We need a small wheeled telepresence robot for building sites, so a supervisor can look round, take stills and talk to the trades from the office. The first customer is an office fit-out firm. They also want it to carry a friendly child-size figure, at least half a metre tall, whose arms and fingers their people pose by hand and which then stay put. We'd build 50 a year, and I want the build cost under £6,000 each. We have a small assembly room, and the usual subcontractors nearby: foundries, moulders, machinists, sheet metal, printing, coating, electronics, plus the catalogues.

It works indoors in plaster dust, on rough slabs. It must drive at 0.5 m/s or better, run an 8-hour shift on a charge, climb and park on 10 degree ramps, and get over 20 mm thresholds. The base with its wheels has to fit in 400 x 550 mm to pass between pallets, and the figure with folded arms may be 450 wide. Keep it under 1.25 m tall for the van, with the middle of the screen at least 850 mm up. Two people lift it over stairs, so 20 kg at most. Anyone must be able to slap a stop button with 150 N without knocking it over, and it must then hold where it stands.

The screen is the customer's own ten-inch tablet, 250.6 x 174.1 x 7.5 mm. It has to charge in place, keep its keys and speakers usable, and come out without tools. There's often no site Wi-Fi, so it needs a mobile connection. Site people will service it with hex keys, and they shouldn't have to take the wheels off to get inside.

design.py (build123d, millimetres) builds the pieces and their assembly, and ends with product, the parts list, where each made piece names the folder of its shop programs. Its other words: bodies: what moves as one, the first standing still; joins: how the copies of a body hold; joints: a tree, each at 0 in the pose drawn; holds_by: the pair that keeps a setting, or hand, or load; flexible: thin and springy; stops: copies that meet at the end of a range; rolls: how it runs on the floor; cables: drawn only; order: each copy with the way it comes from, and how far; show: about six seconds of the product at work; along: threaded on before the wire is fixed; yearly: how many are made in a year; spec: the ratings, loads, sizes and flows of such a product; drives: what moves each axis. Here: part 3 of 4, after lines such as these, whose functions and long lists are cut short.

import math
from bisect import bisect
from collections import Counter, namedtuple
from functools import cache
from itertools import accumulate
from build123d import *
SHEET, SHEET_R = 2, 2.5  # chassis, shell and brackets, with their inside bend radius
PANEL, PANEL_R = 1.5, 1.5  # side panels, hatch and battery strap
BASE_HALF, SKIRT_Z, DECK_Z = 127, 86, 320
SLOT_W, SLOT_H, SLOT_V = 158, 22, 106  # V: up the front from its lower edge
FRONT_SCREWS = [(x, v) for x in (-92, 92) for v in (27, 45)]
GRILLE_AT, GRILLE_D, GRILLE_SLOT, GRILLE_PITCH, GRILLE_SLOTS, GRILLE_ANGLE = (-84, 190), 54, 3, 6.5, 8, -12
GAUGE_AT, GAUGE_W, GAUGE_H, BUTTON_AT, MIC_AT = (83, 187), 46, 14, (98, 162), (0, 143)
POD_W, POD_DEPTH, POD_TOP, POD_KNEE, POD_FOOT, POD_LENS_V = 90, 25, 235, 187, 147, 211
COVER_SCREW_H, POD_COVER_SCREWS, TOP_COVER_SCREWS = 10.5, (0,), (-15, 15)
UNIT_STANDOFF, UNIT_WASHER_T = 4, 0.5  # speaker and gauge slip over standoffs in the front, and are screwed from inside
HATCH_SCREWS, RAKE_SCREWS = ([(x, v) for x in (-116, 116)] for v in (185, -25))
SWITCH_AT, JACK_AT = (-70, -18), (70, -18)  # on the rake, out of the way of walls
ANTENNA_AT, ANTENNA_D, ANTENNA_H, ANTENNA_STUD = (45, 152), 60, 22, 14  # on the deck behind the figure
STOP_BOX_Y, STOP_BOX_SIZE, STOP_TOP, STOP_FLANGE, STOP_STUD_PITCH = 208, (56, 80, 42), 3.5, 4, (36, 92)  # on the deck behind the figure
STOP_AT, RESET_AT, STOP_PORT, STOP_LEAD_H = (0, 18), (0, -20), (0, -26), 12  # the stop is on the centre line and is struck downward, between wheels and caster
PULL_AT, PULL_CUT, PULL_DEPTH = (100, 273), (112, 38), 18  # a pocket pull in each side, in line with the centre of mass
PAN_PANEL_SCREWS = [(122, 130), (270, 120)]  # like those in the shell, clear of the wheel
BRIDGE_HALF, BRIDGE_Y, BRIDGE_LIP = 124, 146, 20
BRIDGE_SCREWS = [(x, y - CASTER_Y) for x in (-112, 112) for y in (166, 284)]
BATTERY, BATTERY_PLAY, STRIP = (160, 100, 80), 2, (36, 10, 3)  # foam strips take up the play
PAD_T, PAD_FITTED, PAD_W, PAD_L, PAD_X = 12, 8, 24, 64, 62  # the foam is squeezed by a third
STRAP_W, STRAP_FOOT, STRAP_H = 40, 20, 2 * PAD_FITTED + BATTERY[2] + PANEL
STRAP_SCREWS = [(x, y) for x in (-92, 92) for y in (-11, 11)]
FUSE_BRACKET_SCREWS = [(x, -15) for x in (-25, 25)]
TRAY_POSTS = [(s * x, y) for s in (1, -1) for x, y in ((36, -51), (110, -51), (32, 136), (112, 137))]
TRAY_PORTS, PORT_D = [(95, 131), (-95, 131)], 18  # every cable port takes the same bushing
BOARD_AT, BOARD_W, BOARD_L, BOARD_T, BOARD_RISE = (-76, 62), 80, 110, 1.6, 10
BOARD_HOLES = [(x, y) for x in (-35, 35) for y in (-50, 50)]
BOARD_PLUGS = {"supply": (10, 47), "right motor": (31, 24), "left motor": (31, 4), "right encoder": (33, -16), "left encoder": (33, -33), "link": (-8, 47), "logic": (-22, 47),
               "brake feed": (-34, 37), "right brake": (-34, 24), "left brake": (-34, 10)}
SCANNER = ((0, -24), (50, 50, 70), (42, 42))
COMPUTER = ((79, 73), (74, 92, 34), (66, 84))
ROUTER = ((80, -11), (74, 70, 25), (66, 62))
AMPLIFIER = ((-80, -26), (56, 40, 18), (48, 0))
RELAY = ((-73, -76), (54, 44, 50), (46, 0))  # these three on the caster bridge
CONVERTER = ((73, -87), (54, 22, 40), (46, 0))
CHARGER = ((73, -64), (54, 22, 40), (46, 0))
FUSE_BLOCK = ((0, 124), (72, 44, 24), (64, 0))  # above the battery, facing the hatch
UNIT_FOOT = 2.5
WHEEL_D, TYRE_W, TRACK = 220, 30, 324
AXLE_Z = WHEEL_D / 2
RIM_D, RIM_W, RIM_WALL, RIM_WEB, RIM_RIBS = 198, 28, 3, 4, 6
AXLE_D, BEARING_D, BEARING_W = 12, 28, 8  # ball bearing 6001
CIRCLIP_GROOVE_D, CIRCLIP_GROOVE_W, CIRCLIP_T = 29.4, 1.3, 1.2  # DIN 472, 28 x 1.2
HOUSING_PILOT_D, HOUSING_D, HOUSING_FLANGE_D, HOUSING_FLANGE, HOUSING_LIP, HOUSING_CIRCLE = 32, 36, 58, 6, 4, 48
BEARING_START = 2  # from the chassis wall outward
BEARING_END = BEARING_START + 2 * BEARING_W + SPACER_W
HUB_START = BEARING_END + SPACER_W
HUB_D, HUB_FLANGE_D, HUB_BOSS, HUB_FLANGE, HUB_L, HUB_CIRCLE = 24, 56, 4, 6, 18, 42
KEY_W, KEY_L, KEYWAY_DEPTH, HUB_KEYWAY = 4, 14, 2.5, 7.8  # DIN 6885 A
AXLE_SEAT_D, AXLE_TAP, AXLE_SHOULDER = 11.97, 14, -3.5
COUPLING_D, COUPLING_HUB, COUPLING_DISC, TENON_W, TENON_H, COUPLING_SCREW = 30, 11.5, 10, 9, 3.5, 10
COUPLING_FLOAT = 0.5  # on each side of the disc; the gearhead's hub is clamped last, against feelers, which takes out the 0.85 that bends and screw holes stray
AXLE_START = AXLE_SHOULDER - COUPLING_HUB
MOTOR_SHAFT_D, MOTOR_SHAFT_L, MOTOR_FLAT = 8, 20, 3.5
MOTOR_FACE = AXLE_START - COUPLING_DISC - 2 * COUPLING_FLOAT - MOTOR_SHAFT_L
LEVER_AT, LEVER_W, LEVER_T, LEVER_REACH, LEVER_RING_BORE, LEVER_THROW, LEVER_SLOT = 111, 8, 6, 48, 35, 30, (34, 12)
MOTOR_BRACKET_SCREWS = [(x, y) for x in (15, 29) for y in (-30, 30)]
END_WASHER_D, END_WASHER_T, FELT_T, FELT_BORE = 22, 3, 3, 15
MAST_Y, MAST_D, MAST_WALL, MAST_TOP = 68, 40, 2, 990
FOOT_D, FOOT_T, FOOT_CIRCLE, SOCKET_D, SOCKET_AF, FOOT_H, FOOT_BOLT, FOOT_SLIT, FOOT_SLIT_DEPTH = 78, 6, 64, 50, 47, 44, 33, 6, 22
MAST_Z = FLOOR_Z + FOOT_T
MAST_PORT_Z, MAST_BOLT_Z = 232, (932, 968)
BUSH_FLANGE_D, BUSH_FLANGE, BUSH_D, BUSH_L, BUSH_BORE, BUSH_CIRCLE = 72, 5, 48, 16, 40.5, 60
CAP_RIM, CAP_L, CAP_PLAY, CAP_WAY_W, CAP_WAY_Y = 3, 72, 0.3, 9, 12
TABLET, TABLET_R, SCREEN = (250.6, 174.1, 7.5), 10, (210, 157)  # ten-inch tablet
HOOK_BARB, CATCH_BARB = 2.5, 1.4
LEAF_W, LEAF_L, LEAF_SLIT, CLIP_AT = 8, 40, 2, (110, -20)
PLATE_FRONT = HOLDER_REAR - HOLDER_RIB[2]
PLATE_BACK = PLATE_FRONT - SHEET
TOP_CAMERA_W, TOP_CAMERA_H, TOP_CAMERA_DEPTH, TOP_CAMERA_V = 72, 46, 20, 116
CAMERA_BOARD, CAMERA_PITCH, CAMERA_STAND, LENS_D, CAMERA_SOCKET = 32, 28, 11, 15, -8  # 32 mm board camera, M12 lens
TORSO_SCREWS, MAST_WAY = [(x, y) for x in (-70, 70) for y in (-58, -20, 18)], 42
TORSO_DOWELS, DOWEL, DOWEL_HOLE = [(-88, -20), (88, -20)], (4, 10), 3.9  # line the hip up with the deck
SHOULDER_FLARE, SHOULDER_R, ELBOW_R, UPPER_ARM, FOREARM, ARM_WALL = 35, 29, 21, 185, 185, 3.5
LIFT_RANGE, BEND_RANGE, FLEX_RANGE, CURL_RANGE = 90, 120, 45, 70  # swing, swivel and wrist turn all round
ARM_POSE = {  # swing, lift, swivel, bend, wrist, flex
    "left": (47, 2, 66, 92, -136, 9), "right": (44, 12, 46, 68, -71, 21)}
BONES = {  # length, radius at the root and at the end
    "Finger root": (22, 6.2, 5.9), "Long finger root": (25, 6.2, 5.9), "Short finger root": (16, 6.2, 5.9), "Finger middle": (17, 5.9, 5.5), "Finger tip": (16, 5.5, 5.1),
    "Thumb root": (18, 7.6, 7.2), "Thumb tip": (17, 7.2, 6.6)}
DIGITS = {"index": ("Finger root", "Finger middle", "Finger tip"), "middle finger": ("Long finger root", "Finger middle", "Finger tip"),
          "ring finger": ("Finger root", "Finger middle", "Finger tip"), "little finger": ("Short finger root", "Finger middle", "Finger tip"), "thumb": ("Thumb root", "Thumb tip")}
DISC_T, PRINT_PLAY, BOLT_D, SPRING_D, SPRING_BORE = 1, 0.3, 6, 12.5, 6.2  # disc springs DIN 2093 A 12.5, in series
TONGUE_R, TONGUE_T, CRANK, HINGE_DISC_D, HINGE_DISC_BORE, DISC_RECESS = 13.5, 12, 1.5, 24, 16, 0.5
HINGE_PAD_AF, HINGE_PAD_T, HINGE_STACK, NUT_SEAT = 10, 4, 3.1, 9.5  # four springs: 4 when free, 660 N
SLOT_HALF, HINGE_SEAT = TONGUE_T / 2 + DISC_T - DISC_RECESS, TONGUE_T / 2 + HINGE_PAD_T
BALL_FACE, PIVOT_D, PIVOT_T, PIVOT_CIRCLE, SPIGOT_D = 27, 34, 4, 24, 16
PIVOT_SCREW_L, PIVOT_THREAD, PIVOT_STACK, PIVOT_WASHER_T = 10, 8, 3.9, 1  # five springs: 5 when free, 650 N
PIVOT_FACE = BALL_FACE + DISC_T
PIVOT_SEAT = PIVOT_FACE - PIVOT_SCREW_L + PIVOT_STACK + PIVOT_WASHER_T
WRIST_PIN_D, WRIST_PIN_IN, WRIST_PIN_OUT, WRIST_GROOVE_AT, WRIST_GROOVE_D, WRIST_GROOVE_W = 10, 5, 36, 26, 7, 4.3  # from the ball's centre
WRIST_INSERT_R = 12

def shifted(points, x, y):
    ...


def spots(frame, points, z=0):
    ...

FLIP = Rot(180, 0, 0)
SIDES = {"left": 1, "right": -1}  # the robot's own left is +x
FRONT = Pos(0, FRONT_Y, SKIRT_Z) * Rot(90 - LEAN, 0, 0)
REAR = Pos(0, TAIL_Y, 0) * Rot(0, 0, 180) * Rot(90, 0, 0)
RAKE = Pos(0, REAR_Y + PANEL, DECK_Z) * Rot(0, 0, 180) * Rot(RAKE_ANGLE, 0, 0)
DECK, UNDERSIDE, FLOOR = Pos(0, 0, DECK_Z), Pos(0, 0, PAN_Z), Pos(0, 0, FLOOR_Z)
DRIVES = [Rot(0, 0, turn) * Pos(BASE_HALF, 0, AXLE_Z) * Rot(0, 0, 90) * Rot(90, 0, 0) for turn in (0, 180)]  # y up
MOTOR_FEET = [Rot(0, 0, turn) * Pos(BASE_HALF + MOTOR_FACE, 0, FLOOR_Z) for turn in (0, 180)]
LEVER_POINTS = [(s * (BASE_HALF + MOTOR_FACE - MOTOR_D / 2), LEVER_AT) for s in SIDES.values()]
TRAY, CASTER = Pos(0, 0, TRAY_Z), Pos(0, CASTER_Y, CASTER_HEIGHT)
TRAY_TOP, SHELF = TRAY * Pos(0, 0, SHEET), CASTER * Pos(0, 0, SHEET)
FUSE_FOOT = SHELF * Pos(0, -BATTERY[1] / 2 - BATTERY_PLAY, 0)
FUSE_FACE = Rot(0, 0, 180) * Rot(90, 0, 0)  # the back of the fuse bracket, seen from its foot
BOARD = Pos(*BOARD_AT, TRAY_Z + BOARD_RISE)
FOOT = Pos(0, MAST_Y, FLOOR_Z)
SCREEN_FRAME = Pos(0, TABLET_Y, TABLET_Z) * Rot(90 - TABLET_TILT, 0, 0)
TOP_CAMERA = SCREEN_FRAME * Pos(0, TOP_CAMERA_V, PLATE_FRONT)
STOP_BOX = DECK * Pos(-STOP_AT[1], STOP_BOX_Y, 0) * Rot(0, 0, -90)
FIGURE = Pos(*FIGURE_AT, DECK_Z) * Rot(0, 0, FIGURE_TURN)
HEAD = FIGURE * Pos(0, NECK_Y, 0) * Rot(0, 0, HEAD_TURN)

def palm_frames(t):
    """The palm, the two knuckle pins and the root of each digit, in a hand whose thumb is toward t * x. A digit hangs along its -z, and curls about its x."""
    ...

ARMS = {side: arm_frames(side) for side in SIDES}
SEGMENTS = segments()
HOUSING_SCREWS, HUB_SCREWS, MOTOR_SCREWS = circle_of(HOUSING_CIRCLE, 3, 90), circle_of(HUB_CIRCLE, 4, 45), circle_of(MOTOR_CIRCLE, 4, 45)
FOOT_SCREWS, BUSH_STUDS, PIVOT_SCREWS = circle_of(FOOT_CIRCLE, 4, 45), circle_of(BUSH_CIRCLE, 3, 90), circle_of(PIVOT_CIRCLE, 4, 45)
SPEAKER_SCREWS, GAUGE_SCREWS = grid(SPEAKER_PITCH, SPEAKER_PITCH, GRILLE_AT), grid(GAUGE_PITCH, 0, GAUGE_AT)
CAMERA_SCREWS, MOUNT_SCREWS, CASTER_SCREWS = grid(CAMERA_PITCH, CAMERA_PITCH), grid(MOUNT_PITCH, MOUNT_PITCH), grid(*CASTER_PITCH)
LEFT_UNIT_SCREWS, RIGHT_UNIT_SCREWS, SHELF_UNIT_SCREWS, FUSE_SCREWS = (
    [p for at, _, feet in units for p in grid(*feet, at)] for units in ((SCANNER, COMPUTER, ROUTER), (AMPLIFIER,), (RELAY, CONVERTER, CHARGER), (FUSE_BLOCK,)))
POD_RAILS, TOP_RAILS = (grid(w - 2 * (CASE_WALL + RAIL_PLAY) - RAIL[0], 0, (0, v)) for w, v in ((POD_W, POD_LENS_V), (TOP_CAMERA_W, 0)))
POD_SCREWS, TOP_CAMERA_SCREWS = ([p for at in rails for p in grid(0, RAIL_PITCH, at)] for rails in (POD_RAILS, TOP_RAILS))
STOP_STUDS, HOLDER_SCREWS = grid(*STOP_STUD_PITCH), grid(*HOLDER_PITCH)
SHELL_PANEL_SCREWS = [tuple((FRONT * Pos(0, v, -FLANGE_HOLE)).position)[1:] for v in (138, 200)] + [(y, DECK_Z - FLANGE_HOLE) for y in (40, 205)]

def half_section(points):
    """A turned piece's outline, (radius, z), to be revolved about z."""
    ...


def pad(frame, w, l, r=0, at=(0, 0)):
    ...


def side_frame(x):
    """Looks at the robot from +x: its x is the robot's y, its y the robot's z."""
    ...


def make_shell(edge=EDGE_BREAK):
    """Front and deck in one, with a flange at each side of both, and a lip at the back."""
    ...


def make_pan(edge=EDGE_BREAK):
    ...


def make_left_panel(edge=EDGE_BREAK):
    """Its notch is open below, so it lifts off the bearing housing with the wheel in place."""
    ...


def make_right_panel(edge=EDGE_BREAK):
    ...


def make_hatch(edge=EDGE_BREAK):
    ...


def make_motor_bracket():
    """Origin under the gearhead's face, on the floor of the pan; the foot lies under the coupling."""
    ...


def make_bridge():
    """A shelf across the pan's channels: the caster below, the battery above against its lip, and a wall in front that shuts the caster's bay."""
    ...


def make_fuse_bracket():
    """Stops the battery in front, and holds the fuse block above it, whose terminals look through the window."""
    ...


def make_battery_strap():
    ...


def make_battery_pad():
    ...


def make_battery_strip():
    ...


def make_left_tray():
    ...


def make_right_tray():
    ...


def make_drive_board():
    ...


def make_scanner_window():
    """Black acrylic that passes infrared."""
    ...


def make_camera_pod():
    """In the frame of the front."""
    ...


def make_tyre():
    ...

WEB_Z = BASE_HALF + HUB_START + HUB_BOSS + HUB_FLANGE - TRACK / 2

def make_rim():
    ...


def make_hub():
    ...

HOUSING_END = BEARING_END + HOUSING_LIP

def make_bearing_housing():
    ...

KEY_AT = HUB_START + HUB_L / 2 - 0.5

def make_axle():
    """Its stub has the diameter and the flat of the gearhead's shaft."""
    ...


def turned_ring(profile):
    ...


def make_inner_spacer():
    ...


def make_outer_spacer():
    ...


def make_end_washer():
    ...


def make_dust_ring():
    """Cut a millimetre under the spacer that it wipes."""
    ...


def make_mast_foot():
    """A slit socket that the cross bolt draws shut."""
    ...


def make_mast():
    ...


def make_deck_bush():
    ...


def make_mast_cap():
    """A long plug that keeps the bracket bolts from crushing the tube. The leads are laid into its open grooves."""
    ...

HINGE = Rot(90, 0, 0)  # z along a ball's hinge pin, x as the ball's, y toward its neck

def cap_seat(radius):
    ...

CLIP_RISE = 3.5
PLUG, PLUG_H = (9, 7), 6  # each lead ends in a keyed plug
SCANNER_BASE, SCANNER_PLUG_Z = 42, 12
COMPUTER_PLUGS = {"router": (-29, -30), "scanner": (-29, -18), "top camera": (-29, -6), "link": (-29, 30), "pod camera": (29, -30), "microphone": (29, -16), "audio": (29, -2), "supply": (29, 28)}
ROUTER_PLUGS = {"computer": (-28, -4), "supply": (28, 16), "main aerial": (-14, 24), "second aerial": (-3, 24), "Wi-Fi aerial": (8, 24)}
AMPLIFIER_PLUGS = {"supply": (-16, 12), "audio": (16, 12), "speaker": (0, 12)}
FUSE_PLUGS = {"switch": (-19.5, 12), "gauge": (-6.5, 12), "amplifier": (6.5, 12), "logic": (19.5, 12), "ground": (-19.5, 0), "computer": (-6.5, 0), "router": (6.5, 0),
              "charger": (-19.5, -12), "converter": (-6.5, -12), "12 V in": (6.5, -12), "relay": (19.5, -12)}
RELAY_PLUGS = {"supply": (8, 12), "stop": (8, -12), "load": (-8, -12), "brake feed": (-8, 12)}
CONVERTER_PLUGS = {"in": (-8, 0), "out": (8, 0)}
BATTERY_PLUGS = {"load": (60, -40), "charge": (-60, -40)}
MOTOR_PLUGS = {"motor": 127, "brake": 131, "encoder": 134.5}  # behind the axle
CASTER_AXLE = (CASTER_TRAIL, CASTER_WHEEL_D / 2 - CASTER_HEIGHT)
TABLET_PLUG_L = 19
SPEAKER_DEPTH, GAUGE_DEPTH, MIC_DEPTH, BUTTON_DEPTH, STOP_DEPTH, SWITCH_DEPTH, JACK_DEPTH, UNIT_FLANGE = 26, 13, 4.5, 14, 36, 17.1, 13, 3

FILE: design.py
def make_stop_button():
    return turned_ring([(0, -STOP_DEPTH), (7, -STOP_DEPTH), (7, -14), (8, -14), (8, 0), (10, 0), (10, 5), (6, 5), (6, 11), (16, 12), (16, 18), (12, 21), (0, 22)])


def make_charge_socket():
    return turned_ring([(0, -JACK_DEPTH), (3.25, -JACK_DEPTH), (3.25, -8), (4, -8), (4, 0), (5, 0), (5, 2), (2.8, 2), (2.8, -7), (1, -7), (1, 0), (0, 0)])


def make_main_switch():
    with BuildPart() as switch:
        extrude(pad(Pos(), 21, 15), amount=2)
        extrude(pad(Pos(), 19, 12.7), amount=-11)
        extrude(pad(Pos(), 7.8, 4.8), amount=-SWITCH_DEPTH)
        extrude(half_section([(-8.3, 2), (8.3, 2), (8.3, 5), (-8.3, 3)]), amount=5, both=True)
        extrude(half_section([(-10, -PANEL), (10, -PANEL), (9.5, -6), (-9.5, -6)]), amount=3, both=True)  # its catches
    return switch.part


# ---------------------------------------------------------------- where the copies stand; left before right

def each(frames, points, z=0):
    return [at for frame in frames for at in spots(frame, points, z)]


def along(frames, *heights):
    return [frame * Pos(0, 0, z) for frame in frames for z in heights]


def behind(places, t):
    """On the far face of a sheet, turned to face the other way."""
    return [at * Pos(0, 0, -t) * FLIP for at in places]


def on_sides(points, x):
    return spots(side_frame(x), points) + [side_frame(-x) * Pos(y, z, 0) * FLIP for y, z in points]


def links(*names):
    return [ARMS[side][name] for side in SIDES for name in names]


WHEELS = along(DRIVES, TRACK / 2 - BASE_HALF)
MOTORS = [DRIVES[0] * Pos(0, 0, MOTOR_FACE), DRIVES[1] * Pos(0, 0, MOTOR_FACE) * Rot(0, 0, 180)]  # both motors lie toward the back
COUPLING_HUBS = [at for d in DRIVES for at in (d * Pos(0, 0, MOTOR_FACE + MOTOR_SHAFT_L - COUPLING_HUB) * Rot(0, 0, 90), d * Pos(0, 0, AXLE_SHOULDER) * FLIP)]
CAMERAS = [FRONT * Pos(0, POD_LENS_V, POD_DEPTH - CAMERA_STAND), TOP_CAMERA * Pos(0, 0, TOP_CAMERA_DEPTH - CAMERA_STAND)]
BEARINGS = along(DRIVES, BEARING_START, BEARING_END - BEARING_W)
PIVOTS = behind(along(links("shoulder seat", "elbow seat"), PIVOT_FACE), 0)
HINGES = [ball * HINGE for ball in links("shoulder", "elbow")]
MAST_BOLTS = [Pos(0, MAST_Y, z) * Rot(0, 90, 0) for z in MAST_BOLT_Z]
FOOT_CLAMP = FOOT * Pos(0, 0, FOOT_BOLT) * Rot(0, 90, 0)
INSIDE_FRONT, UNDER_DECK = FRONT * Pos(0, 0, -SHEET), DECK * Pos(0, 0, -SHEET)
WRIST_SCREWS = [at * Pos(0, 0, WRIST_GROOVE_AT) * Rot(0, -90, 0) for at in links("wrist seat")]
FUSE_WALL, STOP_FACE = FUSE_FOOT * FUSE_FACE, STOP_BOX * Pos(0, 0, STOP_BOX_SIZE[2])
HATCH_FIXINGS = [frame * Pos(*screws[k]) for k in range(2) for frame, screws in ((REAR, HATCH_SCREWS), (RAKE, RAKE_SCREWS))]
TRAY_UNITS, SHELF_UNITS = spots(TRAY_TOP, LEFT_UNIT_SCREWS + RIGHT_UNIT_SCREWS), spots(SHELF, SHELF_UNIT_SCREWS) + spots(FUSE_WALL, FUSE_SCREWS)

AT = {
    "Front nut": behind(spots(FRONT, FRONT_SCREWS), 2 * SHEET),
    "Housing nut": behind(each(DRIVES, HOUSING_SCREWS), SHEET),
    "Pan side nut": behind(on_sides(PAN_PANEL_SCREWS, BASE_HALF), SHEET),
    "Motor bracket": MOTOR_FEET,
    "Motor bracket nut": each(MOTOR_FEET, MOTOR_BRACKET_SCREWS, SHEET),

    "Motor bracket screw": behind(each(MOTOR_FEET, MOTOR_BRACKET_SCREWS), SHEET),
    "Gearmotor": MOTORS,
    "Gearmotor shaft": along(DRIVES, MOTOR_FACE),
    "Brake lever": [Pos(*at, AXLE_Z) * Rot(-90, 0, 0) * Rot(0, 0, -LEVER_THROW / 2) for at in LEVER_POINTS],
    "Motor screw": each(MOTORS, MOTOR_SCREWS, SHEET),
    "Bearing housing": DRIVES,
    "Housing screw": each(DRIVES, HOUSING_SCREWS, HOUSING_FLANGE),
    "Bearing outer ring": BEARINGS,
    "Bearing inner ring": BEARINGS,
    "Outer spacer": along(DRIVES, BEARING_START + BEARING_W),
    "Inner spacer": along(DRIVES, BEARING_START + BEARING_W, BEARING_END),
    "Circlip": along(DRIVES, BEARING_START - CIRCLIP_T),
    "Dust ring": along(DRIVES, HOUSING_END - FELT_T),
    "Axle": DRIVES,
    "Coupling hub": COUPLING_HUBS,
    "Coupling disc": along(DRIVES, AXLE_START - COUPLING_FLOAT - COUPLING_DISC),
    "Axle set screw": [at * Pos(MOTOR_FLAT + COUPLING_SCREW, 0, COUPLING_HUB / 2) * Rot(0, 90, 0) for at in COUPLING_HUBS],
    "Key": [d * Pos(AXLE_D / 2 - KEYWAY_DEPTH, 0, KEY_AT) * Rot(0, 90, 0) for d in DRIVES],
    "Hub": along(DRIVES, HUB_START),
    "End washer": along(DRIVES, HUB_START + HUB_L),
    "End screw": along(DRIVES, HUB_START + HUB_L + END_WASHER_T),
    "Rim": WHEELS,
    "Tyre": WHEELS,
    "Wheel washer": each(WHEELS, HUB_SCREWS, WEB_Z + RIM_WEB),
    "Wheel screw": each(WHEELS, HUB_SCREWS, WEB_Z + RIM_WEB + 1),
    "Bridge foot nut": behind(spots(CASTER, BRIDGE_SCREWS), SHEET),
    "Bridge screw": spots(SHELF, BRIDGE_SCREWS),
    "Caster nut": spots(CASTER, CASTER_SCREWS, SHEET),
    "Caster screw": behind(spots(CASTER, CASTER_SCREWS), 2.5),
    "Strap nut": behind(spots(SHELF, STRAP_SCREWS), SHEET),
    "Strap screw": spots(SHELF, STRAP_SCREWS, PANEL),
    "Fuse bracket nut": behind(spots(FUSE_FOOT, FUSE_BRACKET_SCREWS), SHEET),
    "Fuse bracket screw": spots(FUSE_FOOT, FUSE_BRACKET_SCREWS, SHEET),
    "Battery pad": spots(SHELF, [(-PAD_X, 0), (PAD_X, 0)]) + [SHELF * Pos(s * (PAD_L / 2 + 2), 0, STRAP_H - PANEL - PAD_T) * Rot(0, 0, 90) for s in (-1, 1)],
    "Battery strip": [SHELF * Rot(0, 0, turn) * Pos(0, side / 2 + BATTERY_PLAY, z) * Rot(90, 0, 0)
                      for side, z, turns in ((BATTERY[1], BRIDGE_LIP - SHEET - STRIP[1] / 2, (0, 180)), (BATTERY[0], STRAP_H / 2, (90, 270))) for turn in turns],
    "Foot screw": behind(spots(FOOT, FOOT_SCREWS), SHEET),
    "Mast bolt": [FOOT_CLAMP * Pos(0, 0, SOCKET_AF / 2)] + along(MAST_BOLTS, MAST_D / 2 + SHEET),
    "Mast nut": behind([FOOT_CLAMP], SOCKET_AF / 2) + behind(MAST_BOLTS, MAST_D / 2 + SHEET),
    "Shelf unit nut": behind(SHELF_UNITS, SHEET),
    "Shelf unit screw": along(SHELF_UNITS, UNIT_FOOT),
    "Tray post": spots(FLOOR, TRAY_POSTS),
    "Post screw": behind(spots(FLOOR, TRAY_POSTS), SHEET) + spots(TRAY, TRAY_POSTS, SHEET),
    "Tray unit nut": behind(TRAY_UNITS, SHEET),
    "Tray unit screw": along(TRAY_UNITS, UNIT_FOOT),
    "Board standoff": spots(BOARD, BOARD_HOLES, -BOARD_RISE),
    "Board screw": spots(BOARD, BOARD_HOLES, BOARD_T),
    "Cable bushing": spots(TRAY, TRAY_PORTS, SHEET) + [Pos(MAST_D / 2, MAST_Y, MAST_PORT_Z) * Rot(0, 90, 0)]
    + behind([FRONT * Pos(0, POD_LENS_V + CAMERA_SOCKET, 0), TOP_CAMERA * Pos(0, CAMERA_SOCKET, 0), STOP_BOX * Pos(*STOP_PORT)], SHEET),
    "Front screw": spots(FRONT, FRONT_SCREWS),
    "Shell side nut": behind(on_sides(SHELL_PANEL_SCREWS, BASE_HALF), SHEET),
    "Front unit standoff": behind(spots(FRONT, SPEAKER_SCREWS + GAUGE_SCREWS), 0),
    "Front unit washer": behind(spots(FRONT, SPEAKER_SCREWS + GAUGE_SCREWS), SHEET + UNIT_FLANGE),
    "Front unit screw": behind(spots(FRONT, SPEAKER_SCREWS + GAUGE_SCREWS), SHEET + UNIT_FLANGE + UNIT_WASHER_T),
    "Deck stud": behind(spots(DECK, shifted(BUSH_STUDS, 0, MAST_Y)), 0),
    "Deck stud nut": behind(spots(DECK, shifted(BUSH_STUDS, 0, MAST_Y)), SHEET + BUSH_FLANGE),
    "Camera": CAMERAS,
    "Camera screw": behind(each(CAMERAS, CAMERA_SCREWS), BOARD_T),
    "Housing insert": behind(spots(FRONT, POD_SCREWS) + spots(TOP_CAMERA, TOP_CAMERA_SCREWS), 0),
    "Camera housing screw": behind(spots(FRONT, POD_SCREWS) + spots(TOP_CAMERA, TOP_CAMERA_SCREWS), SHEET),
    "Cover rail": spots(FRONT, POD_RAILS) + spots(TOP_CAMERA, TOP_RAILS),
    "Cover screw": [frame * at for frame, w, lens, screws in ((FRONT, POD_W, POD_LENS_V, POD_COVER_SCREWS), (TOP_CAMERA, TOP_CAMERA_W, 0, TOP_COVER_SCREWS))
                    for at in on_sides([(lens + v, COVER_SCREW_H) for v in screws], w / 2)],
    "Panel nut": behind([FRONT * Pos(*BUTTON_AT)], SHEET) + behind([RAKE * Pos(*JACK_AT)], PANEL) + behind([STOP_FACE * Pos(*RESET_AT)], STOP_TOP),
    "Stop stud": spots(STOP_BOX, STOP_STUDS, -SHEET),
    "Stop stud nut": spots(STOP_BOX, STOP_STUDS, STOP_FLANGE),
    "Pocket pull": on_sides([PULL_AT], BASE_HALF + PANEL),
    "Panel screw": on_sides(SHELL_PANEL_SCREWS + PAN_PANEL_SCREWS, BASE_HALF + PANEL),
    "Hatch nut": behind(HATCH_FIXINGS, 2 * PANEL),
    "Hatch screw": HATCH_FIXINGS,
    "Bracket nut": behind(spots(SCREEN_FRAME, MOUNT_SCREWS, PLATE_BACK), SHEET),
    "Plate screw": spots(SCREEN_FRAME, MOUNT_SCREWS, PLATE_FRONT),
    "Holder insert": behind(spots(SCREEN_FRAME, HOLDER_SCREWS, PLATE_FRONT), 0),
    "Holder screw": behind(spots(SCREEN_FRAME, HOLDER_SCREWS, PLATE_FRONT), SHEET),
    "Hip insert": behind(spots(FIGURE, TORSO_SCREWS), 0),
    "Hip dowel": spots(FIGURE, TORSO_DOWELS, -DOWEL[1] / 2),
    "Figure screw": behind(spots(FIGURE, TORSO_SCREWS), SHEET),
    "Pivot plate": PIVOTS,
    "Pivot insert": each(PIVOTS, PIVOT_SCREWS, -PIVOT_T),
    "Pivot plate screw": each(PIVOTS, PIVOT_SCREWS),
    "Pivot disc": PIVOTS,
    "Pivot washer": along(PIVOTS, PIVOT_FACE - PIVOT_SEAT),
    "Pivot spring": along(PIVOTS, PIVOT_SCREW_L - PIVOT_STACK),
    "Pivot screw": PIVOTS,
    "Shoulder ball": links("shoulder"),
    "Upper arm": links("upper arm"),
    "Elbow ball": links("elbow"),
    "Forearm": links("forearm"),
    "Hinge disc": behind([at * HINGE for at in links("upper arm", "forearm")], SLOT_HALF - DISC_T),
    "Hinge pad": along(HINGES, TONGUE_T / 2),
    "Hinge spring": along(HINGES, HINGE_SEAT),
    "Hinge screw": along(HINGES, HINGE_SEAT + HINGE_STACK),
    "Hinge nut": behind(HINGES, NUT_SEAT),
    "Hinge cap": [at * turn * Pos(0, 0, cap_seat(r)) for at, r in zip(HINGES, (SHOULDER_R, ELBOW_R) * 2) for turn in (Pos(), FLIP)],
    "Wrist insert": along(WRIST_SCREWS, WRIST_INSERT_R),
    "Wrist screw": along(WRIST_SCREWS, WRIST_GROOVE_D / 2 + 8),
    "Wrist pin": links("wrist"),
    "Flex pin": [at * Rot(0, 90, 0) for at in links("wrist")],
    **{bone: [segment.at for segment in SEGMENTS if segment.bone == bone] for bone in BONES},
    "Knuckle pin": [ARMS[side]["hand"] * pin * Rot(0, -s * way, 0) for side, s in SIDES.items() for pin, way in zip(palm_frames(-s)[1], (90, -90))],
    "Finger pin": [segment.at * Rot(0, -SIDES[segment.side] * 90, 0) for segment in SEGMENTS if segment.pin.startswith("Finger")],
    "Pan": [Pos()],
    "Shell": [Pos()],
    "Left panel": [Pos()],
    "Right panel": [Pos()],
    "Hatch": [Pos()],
    "Caster bridge": [CASTER],
    "Fuse bracket": [FUSE_FOOT],
    "Caster plate": [CASTER],
    "Caster fork": [CASTER],
    "Caster wheel": [CASTER * Pos(0, *CASTER_AXLE) * Rot(0, 90, 0)],
    "Battery": [SHELF * Pos(0, 0, PAD_FITTED)],
    "Battery strap": [SHELF],
    "Left tray": [TRAY],
    "Right tray": [TRAY],
    "Cable clip": behind(spots(SCREEN_FRAME, [CLIP_AT], PLATE_BACK), 0),
    "Drive board": [BOARD],
    "Scanner": [TRAY_TOP * Pos(*SCANNER[0])],
    "Computer": [TRAY_TOP * Pos(*COMPUTER[0])],
    "Router": [TRAY_TOP * Pos(*ROUTER[0])],
    "Amplifier": [TRAY_TOP * Pos(*AMPLIFIER[0])],
    "Fuse block": [FUSE_WALL * Pos(*FUSE_BLOCK[0])],
    "Motor relay": [SHELF * Pos(*RELAY[0])],
    "Converter": [SHELF * Pos(*CONVERTER[0])],
    "Tablet charger": [SHELF * Pos(*CHARGER[0])],
    "Antenna": [DECK * Pos(*ANTENNA_AT)],
    "Antenna nut": behind([DECK * Pos(*ANTENNA_AT)], SHEET),
    "Scanner window": [INSIDE_FRONT * Pos(0, SLOT_V, 0) * FLIP],
    "Speaker": [INSIDE_FRONT * Pos(*GRILLE_AT) * FLIP],
    "Battery gauge": [INSIDE_FRONT * Pos(*GAUGE_AT) * FLIP],
    "Microphone": [INSIDE_FRONT * Pos(*MIC_AT) * FLIP],
    "Gauge button": [FRONT * Pos(*BUTTON_AT)],
    "Camera pod": [FRONT],
    "Stop housing": [STOP_BOX],
    "Stop button": [STOP_FACE * Pos(*STOP_AT)],
    "Stop button nut": behind([STOP_FACE * Pos(*STOP_AT)], STOP_TOP),
    "Reset button": [STOP_FACE * Pos(*RESET_AT)],
    "Main switch": [RAKE * Pos(*SWITCH_AT)],
    "Charge socket": [RAKE * Pos(*JACK_AT)],
    "Mast foot": [FOOT],
    "Mast": [Pos(0, MAST_Y, MAST_Z)],
    "Deck bush": [UNDER_DECK * Pos(0, MAST_Y, 0) * FLIP * Rot(0, 0, 180)],
    "Mast cap": [Pos(0, MAST_Y, MAST_TOP + CAP_RIM) * FLIP],
    "Left bracket": [SCREEN_FRAME],
    "Right bracket": [SCREEN_FRAME],
    "Tablet plate": [SCREEN_FRAME * Pos(0, 0, PLATE_FRONT)],
    "Tablet holder": [SCREEN_FRAME],
    "Tablet": [SCREEN_FRAME],
    "Tablet plug": [SCREEN_FRAME * side_frame(TABLET[0] / 2) * Pos(0, -TABLET[2] / 2, 0)],
    "Top camera housing": [TOP_CAMERA],
    "Torso": [FIGURE],
    "Head": [HEAD],
    "Left hand": [ARMS["left"]["hand"]],
    "Right hand": [ARMS["right"]["hand"]],
}


# ---------------------------------------------------------------- joints, joins, order of assembly and leads

WHITE = "#f1efe9 paint"
GEARMOTOR = "right-angle planetary gear motor 42 mm, 24 V 30 W 2600 rpm, 50:1, with spring-applied brake 0.04 N m 3 W, latching hand release with switch, and magnetic encoder"
SWIVEL_CASTER = "swivel castor, 125 mm polyurethane wheel, plate 100 x 80"
WHEEL = "trolley wheel 220 x 30, solid knobbed tyre on a flange-mount rim"
PITCH = {3: 0.5, 4: 0.7, 5: 0.8, 6: 1}


def tapped(points, d, start, end, pitch=None, male=False):
    return [{"male": male, "d": d, "pitch": pitch or PITCH[d], "from": [x, y, start], "to": [x, y, end]} for x, y in points]


def spring_pin(d, length):
    return {"bought": f"spring pin ISO 8752 {d} x {length}", "material": "stainless spring steel 301", "finish": "stainless steel"}


def m4_insert(length):
    return {"bought": f"heat-set insert M4 x {length}, 6.3 over the knurl, for a 5.6 hole", "material": "brass C360", "finish": "brass", "threads": tapped([(0, 0)], 4, 0, -length)}


def share(name, k=0, of=1):
    """The copies of a piece, or the k-th of so many equal shares of them."""
    count = len(AT[name]) // of
    return [f"{name}-{k * count + i + 1}" for i in range(count)]


def shares(names, k, of):
    return [copy for name in names for copy in share(name, k, of)]


def place(copy):
    name, _, number = copy.rpartition("-")
    return AT[name][int(number) - 1]


def vector(v):
    return [round(c, 5) for c in v]


def axis(frame, way=(0, 0, 1)):
    return vector((frame * Pos(*way)).position - frame.position)


def put(copies, travel=20, way=(0, 0, 1)):
    """Steps that bring copies in along their own z (or way), one step for each direction."""
    steps = {}
    for copy in [copies] if isinstance(copies, str) else copies:
        steps.setdefault(tuple(axis(place(copy), way)), []).append(copy)
    return [{"put": together, "from": list(direction), "travel": travel} for direction, together in steps.items()]


def group(name, first, *steps):
    return [{"group": name, "steps": [{"put": [first]}, *(step for some in steps for step in some)]}]


def bring(name, direction, travel):
    return [{"put": ["@" + name], "from": list(direction), "travel": travel}]


UP, DOWN = (0, 0, 1), (0, 0, -1)
ON_LEFT, ON_SHELF = len(LEFT_UNIT_SCREWS), len(SHELF_UNIT_SCREWS)
WHEEL_PARTS = ["Gearmotor shaft", "Coupling hub", "Coupling disc", "Axle", "Axle set screw", "Bearing inner ring", "Inner spacer", "Key", "Hub", "End washer", "End screw", "Rim", "Tyre",
               "Wheel washer", "Wheel screw"]
PIVOT_PARTS = ["Pivot plate", "Pivot insert", "Pivot plate screw", "Pivot washer", "Pivot spring", "Pivot screw"]
BALL_PARTS = ["Pivot disc", "Hinge pad", "Hinge spring", "Hinge screw", "Hinge nut", "Hinge cap"]


def bodies():
    out = {"base": ["Pan-1"], "caster fork": ["Caster fork-1"], "caster wheel": ["Caster wheel-1"]}
    for k, side in enumerate(SIDES):
        n, shoulder, elbow = k + 1, 2 * k, 2 * k + 1
        out[f"{side} wheel"] = shares(WHEEL_PARTS, k, 2)
        out[f"{side} brake lever"] = [f"Brake lever-{n}"]
        out[f"{side} shoulder"] = [f"Shoulder ball-{n}", *shares(BALL_PARTS, shoulder, 4)]
        out[f"{side} upper arm"] = [f"Upper arm-{n}", *share("Hinge disc", shoulder, 4), *shares(PIVOT_PARTS, elbow, 4)]
        out[f"{side} elbow"] = [f"Elbow ball-{n}", *shares(BALL_PARTS, elbow, 4)]
        out[f"{side} forearm"] = [f"Forearm-{n}", f"Wrist insert-{n}", f"Wrist screw-{n}", *share("Hinge disc", elbow, 4)]
        out[f"{side} wrist"] = [f"Wrist pin-{n}", f"Flex pin-{n}"]
        out[f"{side} hand"] = [f"{side.title()} hand-1"]
    for segment in SEGMENTS:
        out[segment.name] = [segment.copy]
        if segment.pin not in out[segment.on]:
            out[segment.on].append(segment.pin)
    return out


def unfolded(side, **angles):
    """Joint values that bring an arm from its pose to these angles."""
    pose = dict(zip(("swing", "lift", "swivel", "bend", "wrist", "flex"), ARM_POSE[side]))
    return {f"{side} {name}": angle - pose[name] for name, angle in angles.items()}


def curled(side, curl=None):
    """Joint values that bring all digits of a hand to this curl, or back to their pose."""
    return {segment.name: 0 if curl is None else curl - segment.curl for segment in SEGMENTS if segment.side == side}


# The arms lie folded against each other: before a joint can use all its range, these are opened first. For the hands, the forearm is swivelled out.
CLEAR_FIRST = {
    "left": {"swing": unfolded("left", swivel=0, lift=80), "lift": unfolded("left", swivel=0), "swivel": unfolded("left", bend=10), "bend": unfolded("left", swivel=0)},
    "right": {"swing": unfolded("right", swivel=0, lift=80), "lift": unfolded("right", swivel=0), "swivel": unfolded("right", lift=45, bend=10), "bend": unfolded("right", swivel=-30)}}


def arm_joints():
    joints, stops = [], []

    def hinge(name, on, moves, frame, way, angle, holds, after, ends=(), meets=()):
        """holds: the pair that keeps it by friction; meets: the pair that stops it at both ends."""
        joints.append({"name": name, "type": "hinge", "on": on, "moves": moves, "at": vector(frame.position), "axis": axis(frame, way), "holds_by": list(holds), "after": after})
        if ends:
            joints[-1]["range"] = [end - angle for end in ends]
        stops.extend({"joint": name, "at": end - angle, "between": list(meets)} for end in ends)

    for k, (side, s) in enumerate(SIDES.items()):
        n, shoulder, elbow, hand = k + 1, 2 * k + 1, 2 * k + 2, f"{side.title()} hand-1"
        rows = [
            ("swing", "", "shoulder", (0, 0, s), (f"Pivot disc-{shoulder}", f"Pivot plate-{shoulder}")),
            ("lift", "shoulder", "upper arm", (0, 1, 0), (f"Hinge disc-{shoulder}", f"Shoulder ball-{n}"), (0, LIFT_RANGE), (f"Upper arm-{n}", f"Shoulder ball-{n}")),
            ("swivel", "upper arm", "elbow", (0, 0, -s), (f"Pivot disc-{elbow}", f"Pivot plate-{elbow}")),
            ("bend", "elbow", "forearm", (0, -1, 0), (f"Hinge disc-{elbow}", f"Elbow ball-{n}"), (0, BEND_RANGE), (f"Forearm-{n}", f"Elbow ball-{n}")),
            ("wrist", "forearm", "wrist", (0, 0, 1), (f"Wrist screw-{n}", f"Wrist pin-{n}")),
            ("flex", "wrist", "hand", (1, 0, 0), (f"Flex pin-{n}", hand), (-FLEX_RANGE, FLEX_RANGE), (hand, f"Wrist pin-{n}"))]
        for (name, on, moves, way, holds, *limits), angle in zip(rows, ARM_POSE[side]):
            after = CLEAR_FIRST[side].get(name, unfolded(side, swivel=0))
            hinge(f"{side} {name}", f"{side} {on}" if on else "base", f"{side} {moves}", ARMS[side][moves], way, angle, holds, after, *limits)
    for part in SEGMENTS:
        across = {"thumb": ("index", "middle finger"), "index": ("thumb",)}.get(part.digit, ())  # what lies in its way is straightened first
        after = unfolded(part.side, swivel=0) | {other.name: -other.curl for other in SEGMENTS if other.side == part.side and other.digit in across}
        hinge(part.name, part.on, part.name, part.at, (1, 0, 0), part.curl, (part.pin, part.copy), after, (0, CURL_RANGE), (part.copy, part.fork))
    return joints, stops


def joins():
    pairs = lambda copies, other, how: [[copy, other, how] for copy in copies]
    tray_nuts, shelf_nuts, strips = share("Tray unit nut"), share("Shelf unit nut"), share("Battery strip")
    # Clinch nuts, studs and standoffs swage the sheet into their undercut before it is coated; drawn as plain press fits
    out = pairs(shares(["Front nut", "Housing nut", "Pan side nut", "Bridge foot nut"], 0, 1), "Pan-1", "press")
    out += pairs(shares(["Caster nut", "Strap nut", "Fuse bracket nut"], 0, 1) + shelf_nuts[:ON_SHELF], "Caster bridge-1", "press") + pairs(shelf_nuts[ON_SHELF:], "Fuse bracket-1", "press")
    out += pairs(tray_nuts[:ON_LEFT], "Left tray-1", "press") + pairs(tray_nuts[ON_LEFT:] + share("Board standoff"), "Right tray-1", "press")
    out += pairs(shares(["Shell side nut", "Front unit standoff", "Deck stud", "Stop stud"], 0, 1), "Shell-1", "press")
    out += pairs(share("Hatch nut", 0, 2), "Left panel-1", "press") + pairs(share("Hatch nut", 1, 2), "Right panel-1", "press")
    out += pairs(share("Bracket nut", 0, 2), "Right bracket-1", "press") + pairs(share("Bracket nut", 1, 2), "Left bracket-1", "press")
    # Inserts are melted in and hold by their knurls, bushings by their ribs; drawn as plain press fits
    out += [join for k, rail in enumerate(share("Cover rail")) for join in pairs(share("Housing insert", k, 4), rail, "press")] + pairs(shares(["Hip insert", "Hip dowel"], 0, 1), "Torso-1", "press")
    out += pairs(share("Holder insert"), "Tablet holder-1", "press")
    out += [[bushing, wall, "press"] for bushing, wall in zip(share("Cable bushing"), ["Left tray-1", "Right tray-1", "Mast-1", "Shell-1", "Tablet plate-1", "Shell-1"])]
    out += [["Tablet plug-1", "Tablet-1", "press"]]  # the socket's own detents hold it, and let it go at a pull
    out += pairs([*share("Battery pad", 0, 2), strips[0]], "Caster bridge-1", "glue") + [[strips[1], "Fuse bracket-1", "glue"]] + pairs(share("Battery pad", 1, 2) + strips[2:], "Battery strap-1", "glue")
    out += [["Scanner window-1", "Shell-1", "glue"], ["Microphone-1", "Shell-1", "glue"], ["Cable clip-1", "Tablet plate-1", "glue"], ["Head-1", "Torso-1", "glue"],
            ["Main switch-1", "Hatch-1", "snap"], ["Tablet-1", "Tablet holder-1", "snap"], ["Pocket pull-1", "Left panel-1", "snap"], ["Pocket pull-2", "Right panel-1", "snap"]]
    for k in range(len(SIDES)):
        n = k + 1
        out += pairs(share("Motor bracket nut", k, 2), f"Motor bracket-{n}", "press") + pairs(share("Bearing inner ring", k, 2), f"Axle-{n}", "press")
        out += [[f"Dust ring-{n}", f"Bearing housing-{n}", "glue"], [f"Wrist insert-{n}", f"Forearm-{n}", "press"], [f"Flex pin-{n}", f"Wrist pin-{n}", "press"]]
        for j, (seat, ball, limb) in enumerate((("Torso-1", f"Shoulder ball-{n}", f"Upper arm-{n}"), (f"Upper arm-{n}", f"Elbow ball-{n}", f"Forearm-{n}")), 2 * k):
            out += pairs(share("Pivot insert", j, 4), seat, "press") + pairs(share("Hinge cap", j, 4), ball, "snap") + [[f"Pivot disc-{j + 1}", ball, "glue"], [f"Hinge disc-{j + 1}", limb, "glue"]]
    return out + [[pin, fork, "press"] for pin, fork in {segment.pin: segment.fork for segment in SEGMENTS}.items()]


def drive_steps(k):
    """The axle's coupling hub is clamped on the bench. The gearhead's slides on its shaft until the bearing housing is tight, and is then clamped at the coupling's float."""
    n, side = k + 1, list(SIDES)[k]
    motor = [f"Gearmotor-{n}", f"Gearmotor shaft-{n}", f"Brake lever-{n}"]
    bearing = lambda i: put([f"Bearing outer ring-{i}", f"Bearing inner ring-{i}"], 40, DOWN)
    return (group(f"{side} motor", f"Motor bracket-{n}", put(share("Motor bracket nut", k, 2)), [{"put": motor, "from": axis(DRIVES[k], DOWN), "travel": 30}],
                  put(share("Motor screw", k, 2)), put(f"Coupling hub-{2 * n - 1}"))
            + bring(f"{side} motor", UP, 80) + put(share("Motor bracket screw", k, 2))
            + group(f"{side} bearings", f"Bearing housing-{n}", put(f"Dust ring-{n}"), bearing(2 * n), put([f"Outer spacer-{n}", f"Inner spacer-{2 * n - 1}"], 30, DOWN), bearing(2 * n - 1),
                    put(f"Circlip-{n}", 15, DOWN), put(f"Axle-{n}", 60, DOWN), put(f"Coupling hub-{2 * n}"), put(f"Axle set screw-{2 * n}"), put(f"Coupling disc-{n}", 10, DOWN))
            + bring(f"{side} bearings", axis(DRIVES[k]), 40) + put(share("Housing screw", k, 2), 30) + put(f"Axle set screw-{2 * n - 1}"))


def wheel_steps(k):
    n = k + 1
    return (put(f"Inner spacer-{2 * n}", 30) + put(f"Key-{n}") + put(f"Hub-{n}", 25) + put(f"End washer-{n}") + put(f"End screw-{n}")
            + put([f"Rim-{n}", f"Tyre-{n}"], 40) + put(share("Wheel washer", k, 2)) + put(share("Wheel screw", k, 2)))


def pivot_steps(j, ball):
    """A pivot plate on its seat, the ball with its lining on the plate, and the screw with its springs through the slot."""
    n, way = j + 1, axis(PIVOTS[j])
    return (put(share("Pivot insert", j, 4), 30) + put(f"Pivot plate-{n}", 30) + put(share("Pivot plate screw", j, 4), 35)
            + group(f"ball {n}", ball, put(f"Pivot disc-{n}", 10, DOWN)) + bring(f"ball {n}", way, 30)
            + group(f"pivot screw {n}", f"Pivot screw-{n}", put(f"Pivot spring-{n}", 20, DOWN), put(f"Pivot washer-{n}", 20, DOWN)) + bring(f"pivot screw {n}", way, 65))


def hinge_steps(j):
    """The screw brings springs and pad with it, from outside."""
    n = j + 1
    return (put(f"Hinge nut-{n}", 24) + group(f"hinge screw {n}", f"Hinge screw-{n}", put(f"Hinge spring-{n}", 35, DOWN), put(f"Hinge pad-{n}", 35, DOWN))
            + bring(f"hinge screw {n}", axis(HINGES[j]), 50) + put(share("Hinge cap", j, 4), 6))


def hand_steps(k):
    """Each digit is pinned together on the bench, and then to the palm; the thumb comes last."""
    side, steps = list(SIDES)[k], put(f"Wrist pin-{k + 1}", 30) + put(f"Flex pin-{k + 1}", 40)
    for n, digit in enumerate(DIGITS):
        root, *rest = (segment for segment in SEGMENTS if (segment.side, segment.digit) == (side, digit))
        steps += group(f"{side} {digit}", root.copy, *(put(segment.copy, 12, DOWN) + put(segment.pin, 15) for segment in rest)) + bring(f"{side} {digit}", axis(root.at, DOWN), 12)
        if n % 2 or digit == "thumb":
            steps += put(root.pin, 30)
    return group(f"{side} hand", f"{side.title()} hand-1", steps)


def arm_steps(k):
    n, side = k + 1, list(SIDES)[k]
    f = ARMS[side]
    return (hand_steps(k)
            + group(f"{side} forearm", f"Forearm-{n}", put(f"Wrist insert-{n}"), put(f"Hinge disc-{2 * n}"), bring(f"{side} hand", axis(f["wrist"], DOWN), 35), put(f"Wrist screw-{n}"))
            + group(f"{side} arm", f"Upper arm-{n}", put(f"Hinge disc-{2 * n - 1}"), pivot_steps(2 * k + 1, f"Elbow ball-{n}"), bring(f"{side} forearm", axis(f["elbow"] * Rot(0, -35, 0), DOWN), 45),
                    hinge_steps(2 * k + 1))
            + bring(f"{side} arm", axis(f["upper arm"], DOWN), 50) + hinge_steps(2 * k))


def camera_steps(k, name, cover, screws):
    """Two rails, screwed on from behind, then the cover with its camera, and its screws from the sides."""
    rails = [group(f"rail {i + 1}", f"Cover rail-{i + 1}", put(share("Housing insert", i, 4))) + bring(f"rail {i + 1}", axis(CAMERAS[k]), 20) for i in (2 * k, 2 * k + 1)]
    return (rails[0] + rails[1] + put(share("Camera housing screw", k, 2))
            + group(name, cover, put(f"Camera-{k + 1}", 30, DOWN), put(share("Camera screw", k, 2))) + bring(name, axis(CAMERAS[k]), 30) + put(screws))

def order():
    all_of = lambda *names: [step for name in names for step in put(share(name))]
    tray_nuts, shelf_nuts, shelf_screws, cover_screws = share("Tray unit nut"), share("Shelf unit nut"), share("Shelf unit screw"), share("Cover screw")
    swung_in = {"put": ["Tablet-1"], "turn": {"at": vector((SCREEN_FRAME * Pos(0, -TABLET[1] / 2, 0)).position), "axis": [1, 0, 0], "angle": 5},
                "path": [vector(Vector(axis(SCREEN_FRAME, way)) * reach) for way, reach in (((0, 1, 0.09), HOOK_BARB + 1), (UP, 20))]}
    return ([{"put": ["Pan-1"]}] + all_of("Front nut", "Housing nut", "Pan side nut", "Bridge foot nut")
            + put("Mast foot-1", 70) + all_of("Foot screw") + put("Mast-1", 70) + put("Mast bolt-1", 60) + put("Mast nut-1") + drive_steps(0) + drive_steps(1)
            + put(share("Tray post"), 70) + put(share("Post screw", 0, 2))
            + group("right tray", "Right tray-1", put(share("Board standoff"), 15, DOWN), put(tray_nuts[ON_LEFT:]), put("Cable bushing-2"), all_of("Drive board", "Board screw"))
            + group("left tray", "Left tray-1", put(tray_nuts[:ON_LEFT]), put("Cable bushing-1"))
            + [{"put": [f"@{side} tray"], "path": [[0, 0, 24], [s * 180, 0, 0]]} for side, s in SIDES.items()] + put(share("Post screw", 1, 2))
            + put(["Scanner-1", "Computer-1", "Router-1", "Amplifier-1"], 40) + put(share("Tray unit screw"), 50) + put("Cable bushing-3")
            + group("bridge", "Caster bridge-1", all_of("Caster nut", "Strap nut", "Fuse bracket nut"), put(shelf_nuts[:ON_SHELF]), put([*share("Battery pad", 0, 2), "Battery strip-1"]),
                    [{"put": ["Caster plate-1", "Caster fork-1", "Caster wheel-1"], "from": list(DOWN), "travel": 30}], put(share("Caster screw"), 160))
            + bring("bridge", UP, 170) + all_of("Bridge screw")
            + group("fuse bracket", "Fuse bracket-1", put(shelf_nuts[ON_SHELF:]), put("Battery strip-2"), put("Fuse block-1"), put(shelf_screws[ON_SHELF:], 30))
            + bring("fuse bracket", UP, 30) + all_of("Fuse bracket screw") + put(["Motor relay-1", "Converter-1", "Tablet charger-1"], 30) + put(shelf_screws[:ON_SHELF], 60)
            + [{"put": ["Battery-1"], "path": [[0, 0, 12], [0, 120, 0]]}]
            + group("strap", "Battery strap-1", put(share("Battery pad", 1, 2), 100, DOWN), put(share("Battery strip", 1, 2))) + bring("strap", UP, 100) + all_of("Strap screw")
            + group("figure", "Torso-1", all_of("Hip insert"), put(share("Hip dowel"), 20, DOWN), put("Head-1", 70), pivot_steps(0, "Shoulder ball-1"), pivot_steps(2, "Shoulder ball-2"))
            + group("stop", "Stop housing-1", put(["Stop button-1", "Reset button-1"], 40), put(["Stop button nut-1", "Panel nut-3"], 45))
            + group("shell", "Shell-1", all_of("Shell side nut"), put(shares(["Front unit standoff", "Deck stud", "Stop stud"], 0, 1), 15, DOWN), put(["Cable bushing-4", "Cable bushing-6"]),
                    bring("stop", UP, 20), all_of("Stop stud nut"), bring("figure", UP, 20), all_of("Figure screw"),
                    camera_steps(0, "pod", "Camera pod-1", cover_screws[:2]), put(["Scanner window-1", "Microphone-1", "Speaker-1", "Battery gauge-1"]), all_of("Front unit washer", "Front unit screw", "Gauge button"),
                    put("Panel nut-1"), all_of("Deck bush", "Deck stud nut", "Antenna", "Antenna nut"))
            + bring("shell", UP, 920) + all_of("Front screw") + wheel_steps(0) + wheel_steps(1)
            + [step for k, side in enumerate(SIDES) for step in group(f"{side} panel", f"{side.title()} panel-1", put(share("Hatch nut", k, 2)), put(f"Pocket pull-{k + 1}", 25))
               + [{"put": [f"@{side} panel"], "path": [[SIDES[side] * (PULL_DEPTH - 1), 0, 0], [0, 0, 56], [0, 400, 0]]}]] + all_of("Panel screw")
            + group("hatch", "Hatch-1", put(["Main switch-1", "Charge socket-1"], 40), put("Panel nut-2", 40)) + bring("hatch", axis(RAKE), 50) + all_of("Hatch screw")
            + put("Mast cap-1", CAP_L + 5, DOWN)
            + group("left bracket", "Left bracket-1", put(share("Bracket nut", 1, 2))) + bring("left bracket", (1, 0, 0), 30)
            + group("right bracket", "Right bracket-1", put(share("Bracket nut", 0, 2))) + bring("right bracket", (-1, 0, 0), 30)
            + put(share("Mast bolt")[1:], 60) + put(share("Mast nut")[1:])
            + group("plate", "Tablet plate-1", put(["Cable bushing-5", "Cable clip-1"]), camera_steps(1, "top camera", "Top camera housing-1", cover_screws[2:]))
            + bring("plate", axis(SCREEN_FRAME), 30) + all_of("Plate screw")
            + group("holder", "Tablet holder-1", all_of("Holder insert")) + bring("holder", axis(SCREEN_FRAME), 20) + all_of("Holder screw") + [swung_in] + all_of("Tablet plug")
            + arm_steps(1) + arm_steps(0))


def lead(d, colour, *corners):
    """A cable along straight runs, bent at each corner to a radius of three and a half diameters."""
    points = [Vector(c) for c in corners]
    ways = [(b - a).normalized() for a, b in zip(points, points[1:])]
    through = [(points[0], ways[0])]
    for corner, before, after in zip(points[1:], ways, ways[1:]):
        reach = 3.5 * d * math.tan(math.radians(before.get_angle(after)) / 2)
        through += [(corner - before * reach, before), (corner + after * reach, after)]
    through.append((points[-1], ways[-1]))
    return {"d": d, "finish": f"{colour} rubber", "through": [["base", [round(c, 1) for c in p], [round(c, 3) for c in way]] for p, way in through]}


def on(name, x, y, z, k=0):
    return (AT[name][k] * Pos(x, y, z)).position


def raised(point, z):
    return Vector(point.X, point.Y, z)


def arch(a, z, b, *between):
    """Up from one socket, across at height z, and down to the other."""
    return [a, raised(a, z), *(Vector(x, y, z) for x, y in between), raised(b, z), b]


def cables():
    top = lambda name, size, plugs: {key: on(name, *at, size[2] + PLUG_H) for key, at in plugs.items()}
    computer, router, amplifier = top("Computer", COMPUTER[1], COMPUTER_PLUGS), top("Router", ROUTER[1], ROUTER_PLUGS), top("Amplifier", AMPLIFIER[1], AMPLIFIER_PLUGS)
    relay, battery = top("Motor relay", RELAY[1], RELAY_PLUGS), top("Battery", BATTERY, BATTERY_PLUGS)
    converter, charger = top("Converter", CONVERTER[1], CONVERTER_PLUGS), top("Tablet charger", CHARGER[1], CONVERTER_PLUGS)
    fuse = {key: on("Fuse block", *at, -PLUG_H) for key, at in FUSE_PLUGS.items()}
    board = {key: on("Drive board", *at, BOARD_T) for key, at in BOARD_PLUGS.items()}
    screen = lambda x, v, n: (SCREEN_FRAME * Pos(x, v, n)).position
    camera_lead = lambda k: [on("Camera", 0, CAMERA_SOCKET, z, k) for z in (-BOARD_T - 4, -42)]
    clipped = lambda x: screen(x, CLIP_AT[1], PLATE_BACK - CLIP_RISE)
    beside = lambda socket, dx: socket + Vector(dx, 0, 0)
    forward = lambda point, y: Vector(point.X, y, point.Z)
    switch = [on("Main switch", x, 0, -SWITCH_DEPTH) for x in (2.5, -2.5)]
    jack, scanner = on("Charge socket", 0, 0, -JACK_DEPTH), on("Scanner", 0, SCANNER[1][1] / 2 + PLUG_H, SCANNER_PLUG_Z)
    stop = lambda x, y, z=STOP_LEAD_H: on("Stop housing", x, y, z)

    def from_motor(k, key, z):
        """Out of the motor's plug, and up through the tray's port."""
        socket = on("Gearmotor", MOTOR_PLUGS[key], 0, 1, k)
        turn = Vector(TRAY_PORTS[k][0] * 1.01, socket.Y, socket.Z)
        return [socket, turn, raised(turn, z)]

    def from_fuse(key, y, z):
        """Forward from a terminal, and down."""
        return [fuse[key], forward(fuse[key], y), raised(forward(fuse[key], y), z)]

    def from_panel(name, depth, reach, x=0, k=0):
        return [on(name, x, 0, depth, k), on(name, x, 0, depth + math.copysign(reach, depth), k)]

    def down_to(run, socket, *between):
        return [*run, *(Vector(x, y, run[-1].Z) for x, y in between), raised(socket, run[-1].Z), socket]

    def hatch_loop(socket, terminal, y):
        """To a terminal on the hatch, with slack to open it by a hand's width."""
        return [socket, raised(socket, 266), Vector(terminal.X, y, 266), forward(terminal, y), terminal]

    def fuse_loop(socket, terminal, near, far, z):
        """Round the fuse bracket to a terminal on the hatch, with a hanging loop that gives the same slack."""
        top, rise = Vector(terminal.X - 6, near, socket.Z), forward(terminal, far)
        return [socket, forward(socket, near), top, raised(top, z), raised(rise, z), rise, terminal]

    def up_the_mast(dy, dz, x, y, over):
        """In at the mast's port, and out through a groove of its cap."""
        z = MAST_PORT_Z + dz
        return [Vector(36, MAST_Y + dy, z), Vector(x, MAST_Y + dy, z), Vector(x, MAST_Y + dy, z + 40), Vector(x, MAST_Y + y, z + 120), Vector(x, MAST_Y + y, MAST_TOP + over)]

    def to_the_mast(socket, run, *between):
        return [socket, raised(socket, run[0].Z), *(Vector(x, y, run[0].Z) for x, y in between), *run[1:]]

    return [
        lead(4, "red", *hatch_loop(beside(battery["load"], 3), switch[1], 130)),
        lead(4, "red", *fuse_loop(fuse["switch"], switch[0], 172, 142, 263)),
        lead(4, "black", beside(battery["load"], -3), raised(beside(battery["load"], -3), fuse["ground"].Z), Vector(57, 174, fuse["ground"].Z), forward(beside(fuse["ground"], 2.2), 174), beside(fuse["ground"], 2.2)),
        lead(3, "red", *hatch_loop(battery["charge"], jack, 130)),
        lead(3.5, "red", *down_to(from_fuse("relay", 179, 240), relay["supply"])),
        lead(2.5, "red", *down_to(from_fuse("logic", 160, 254), board["logic"])),
        lead(3.5, "red", *arch(relay["load"], 228, board["supply"])),
        lead(3, "red", *arch(relay["brake feed"], 236, board["brake feed"])),
        lead(3.5, "yellow", *down_to([stop(0, STOP_AT[1] - 7), stop(*STOP_PORT), raised(stop(*STOP_PORT), 258)], relay["stop"])),
        lead(2, "blue", stop(0, STOP_AT[1] - 7, STOP_LEAD_H + 6), stop(*RESET_AT, STOP_LEAD_H + 6), on("Reset button", 0, 0, -BUTTON_DEPTH)),
        lead(3, "red", *down_to(from_fuse("converter", 179, 222), converter["in"], (40, 163))),
        lead(3, "orange", *down_to(from_fuse("12 V in", 179, 246), converter["out"], (30, 146))),
        lead(3, "red", *down_to(from_fuse("charger", 179, 238), charger["in"])),
        lead(3, "white", *to_the_mast(charger["out"], up_the_mast(3.5, -2, 2, 13.5, 24), (92, 150), (92, MAST_Y + 3.5)), Vector(45, MAST_Y + 13.5, MAST_TOP + 24),
             clipped(75), clipped(174), screen(174, 0, -TABLET[2] / 2), on("Tablet plug", 0, 0, TABLET_PLUG_L)),
        lead(3, "orange", *down_to(from_fuse("computer", 140, 252), computer["supply"])),
        lead(3, "orange", *down_to(from_fuse("router", 150, 258), router["supply"], (20, 112), (76, 90))),
        lead(3, "orange", *down_to(from_fuse("amplifier", 142, 264), amplifier["supply"], (-50, 90))),
        lead(2.5, "red", fuse["gauge"], forward(fuse["gauge"], 128), Vector(56, 96, 270), *from_panel("Battery gauge", GAUGE_DEPTH, 30, -10)[::-1]),
        lead(2, "green", *from_panel("Front unit screw", 3, 21.5, x=2, k=3), Vector(-40, 100, 286), Vector(17, 126, fuse["ground"].Z), beside(fuse["ground"], -2.5)),
        lead(2, "black", *from_panel("Battery gauge", GAUGE_DEPTH, 16, 15), *from_panel("Gauge button", -BUTTON_DEPTH, 17)[::-1]),
        lead(3.5, "black", *down_to(from_motor(0, "motor", 190), board["left motor"], (-22, 112))),
        lead(3, "violet", *down_to(from_motor(0, "brake", 208), board["left brake"], (-24, 124))),
        lead(3, "grey", *down_to(from_motor(0, "encoder", 198), board["left encoder"], (-32, 118))),
        lead(3.5, "black", *down_to(from_motor(1, "motor", 180), board["right motor"])),
        lead(3, "violet", *down_to(from_motor(1, "brake", 192), board["right brake"], (-104, 110))),
        lead(3, "grey", *down_to(from_motor(1, "encoder", 172), board["right encoder"], (-60, 132), (-60, 62))),
        lead(3, "grey", *arch(board["link"], 216, computer["link"], (-70, 96))),
        lead(3, "black", *down_to([scanner, forward(scanner, 22), raised(forward(scanner, 22), 194)], computer["scanner"])),
        lead(4, "blue", *arch(router["computer"], 196, computer["router"])),
        lead(3.5, "black", *down_to(camera_lead(0), computer["pod camera"])),
        lead(3.5, "black", *to_the_mast(computer["top camera"], up_the_mast(-3.3, -2, 0, -CAP_WAY_Y, 24)), *camera_lead(1)[::-1]),
        *(lead(2.5, "black", *arch(on("Antenna", dx, dy, -ANTENNA_STUD), 276, router[key], (router[key].X - 6, 100))) for key, dx, dy in (("main aerial", -4, -2), ("second aerial", 0, 0), ("Wi-Fi aerial", 4, 2))),
        lead(2.5, "black", *arch(computer["audio"], 222, amplifier["audio"], (40, 28))),
        *(lead(1.5, colour, *from_panel("Speaker", SPEAKER_DEPTH, 14, dx), raised(beside(amplifier["speaker"], dx), 220), beside(amplifier["speaker"], dx)) for colour, dx in (("red", -2), ("black", 2))),
        *(lead(1.2, colour, *down_to(from_panel("Microphone", MIC_DEPTH, 20, dx), beside(computer["microphone"], 2 * dx))) for colour, dx in (("white", -1.8), ("black", 1.8)))]


if __name__ == "__main__":
    assembly = Compound(children=[
        *[at * part for part in [make_pan()] for at in AT["Pan"]],  # Pan
        *[at * part for part in [make_shell()] for at in AT["Shell"]],  # Shell
        *[at * part for part in [make_left_panel()] for at in AT["Left panel"]],  # Left panel
        *[at * part for part in [make_right_panel()] for at in AT["Right panel"]],  # Right panel
        *[at * part for part in [make_hatch()] for at in AT["Hatch"]],  # Hatch
        *[at * part for part in [make_motor_bracket()] for at in AT["Motor bracket"]],  # Motor bracket
        *[at * part for part in [make_bridge()] for at in AT["Caster bridge"]],  # Caster bridge
        *[at * part for part in [make_fuse_bracket()] for at in AT["Fuse bracket"]],  # Fuse bracket
        *[at * part for part in [make_battery_strap()] for at in AT["Battery strap"]],  # Battery strap
        *[at * part for part in [make_battery_pad()] for at in AT["Battery pad"]],  # Battery pad
        *[at * part for part in [make_battery_strip()] for at in AT["Battery strip"]],  # Battery strip
        *[at * part for part in [make_left_tray()] for at in AT["Left tray"]],  # Left tray
        *[at * part for part in [make_right_tray()] for at in AT["Right tray"]],  # Right tray
        *[at * part for part in [make_drive_board()] for at in AT["Drive board"]],  # Drive board
        *[at * part for part in [make_scanner_window()] for at in AT["Scanner window"]],  # Scanner window
        *[at * part for part in [make_camera_pod()] for at in AT["Camera pod"]],  # Camera pod
        *[at * part for part in [make_tyre()] for at in AT["Tyre"]],  # Tyre
        *[at * part for part in [make_rim()] for at in AT["Rim"]],  # Rim
        *[at * part for part in [make_hub()] for at in AT["Hub"]],  # Hub
        *[at * part for part in [make_bearing_housing()] for at in AT["Bearing housing"]],  # Bearing housing
        *[at * part for part in [make_axle()] for at in AT["Axle"]],  # Axle
        *[at * part for part in [make_inner_spacer()] for at in AT["Inner spacer"]],  # Inner spacer
        *[at * part for part in [make_outer_spacer()] for at in AT["Outer spacer"]],  # Outer spacer
        *[at * part for part in [make_end_washer()] for at in AT["End washer"]],  # End washer
        *[at * part for part in [make_dust_ring()] for at in AT["Dust ring"]],  # Dust ring
        *[at * part for part in [make_mast_foot()] for at in AT["Mast foot"]],  # Mast foot
        *[at * part for part in [make_mast()] for at in AT["Mast"]],  # Mast
        *[at * part for part in [make_deck_bush()] for at in AT["Deck bush"]],  # Deck bush
        *[at * part for part in [make_mast_cap()] for at in AT["Mast cap"]],  # Mast cap
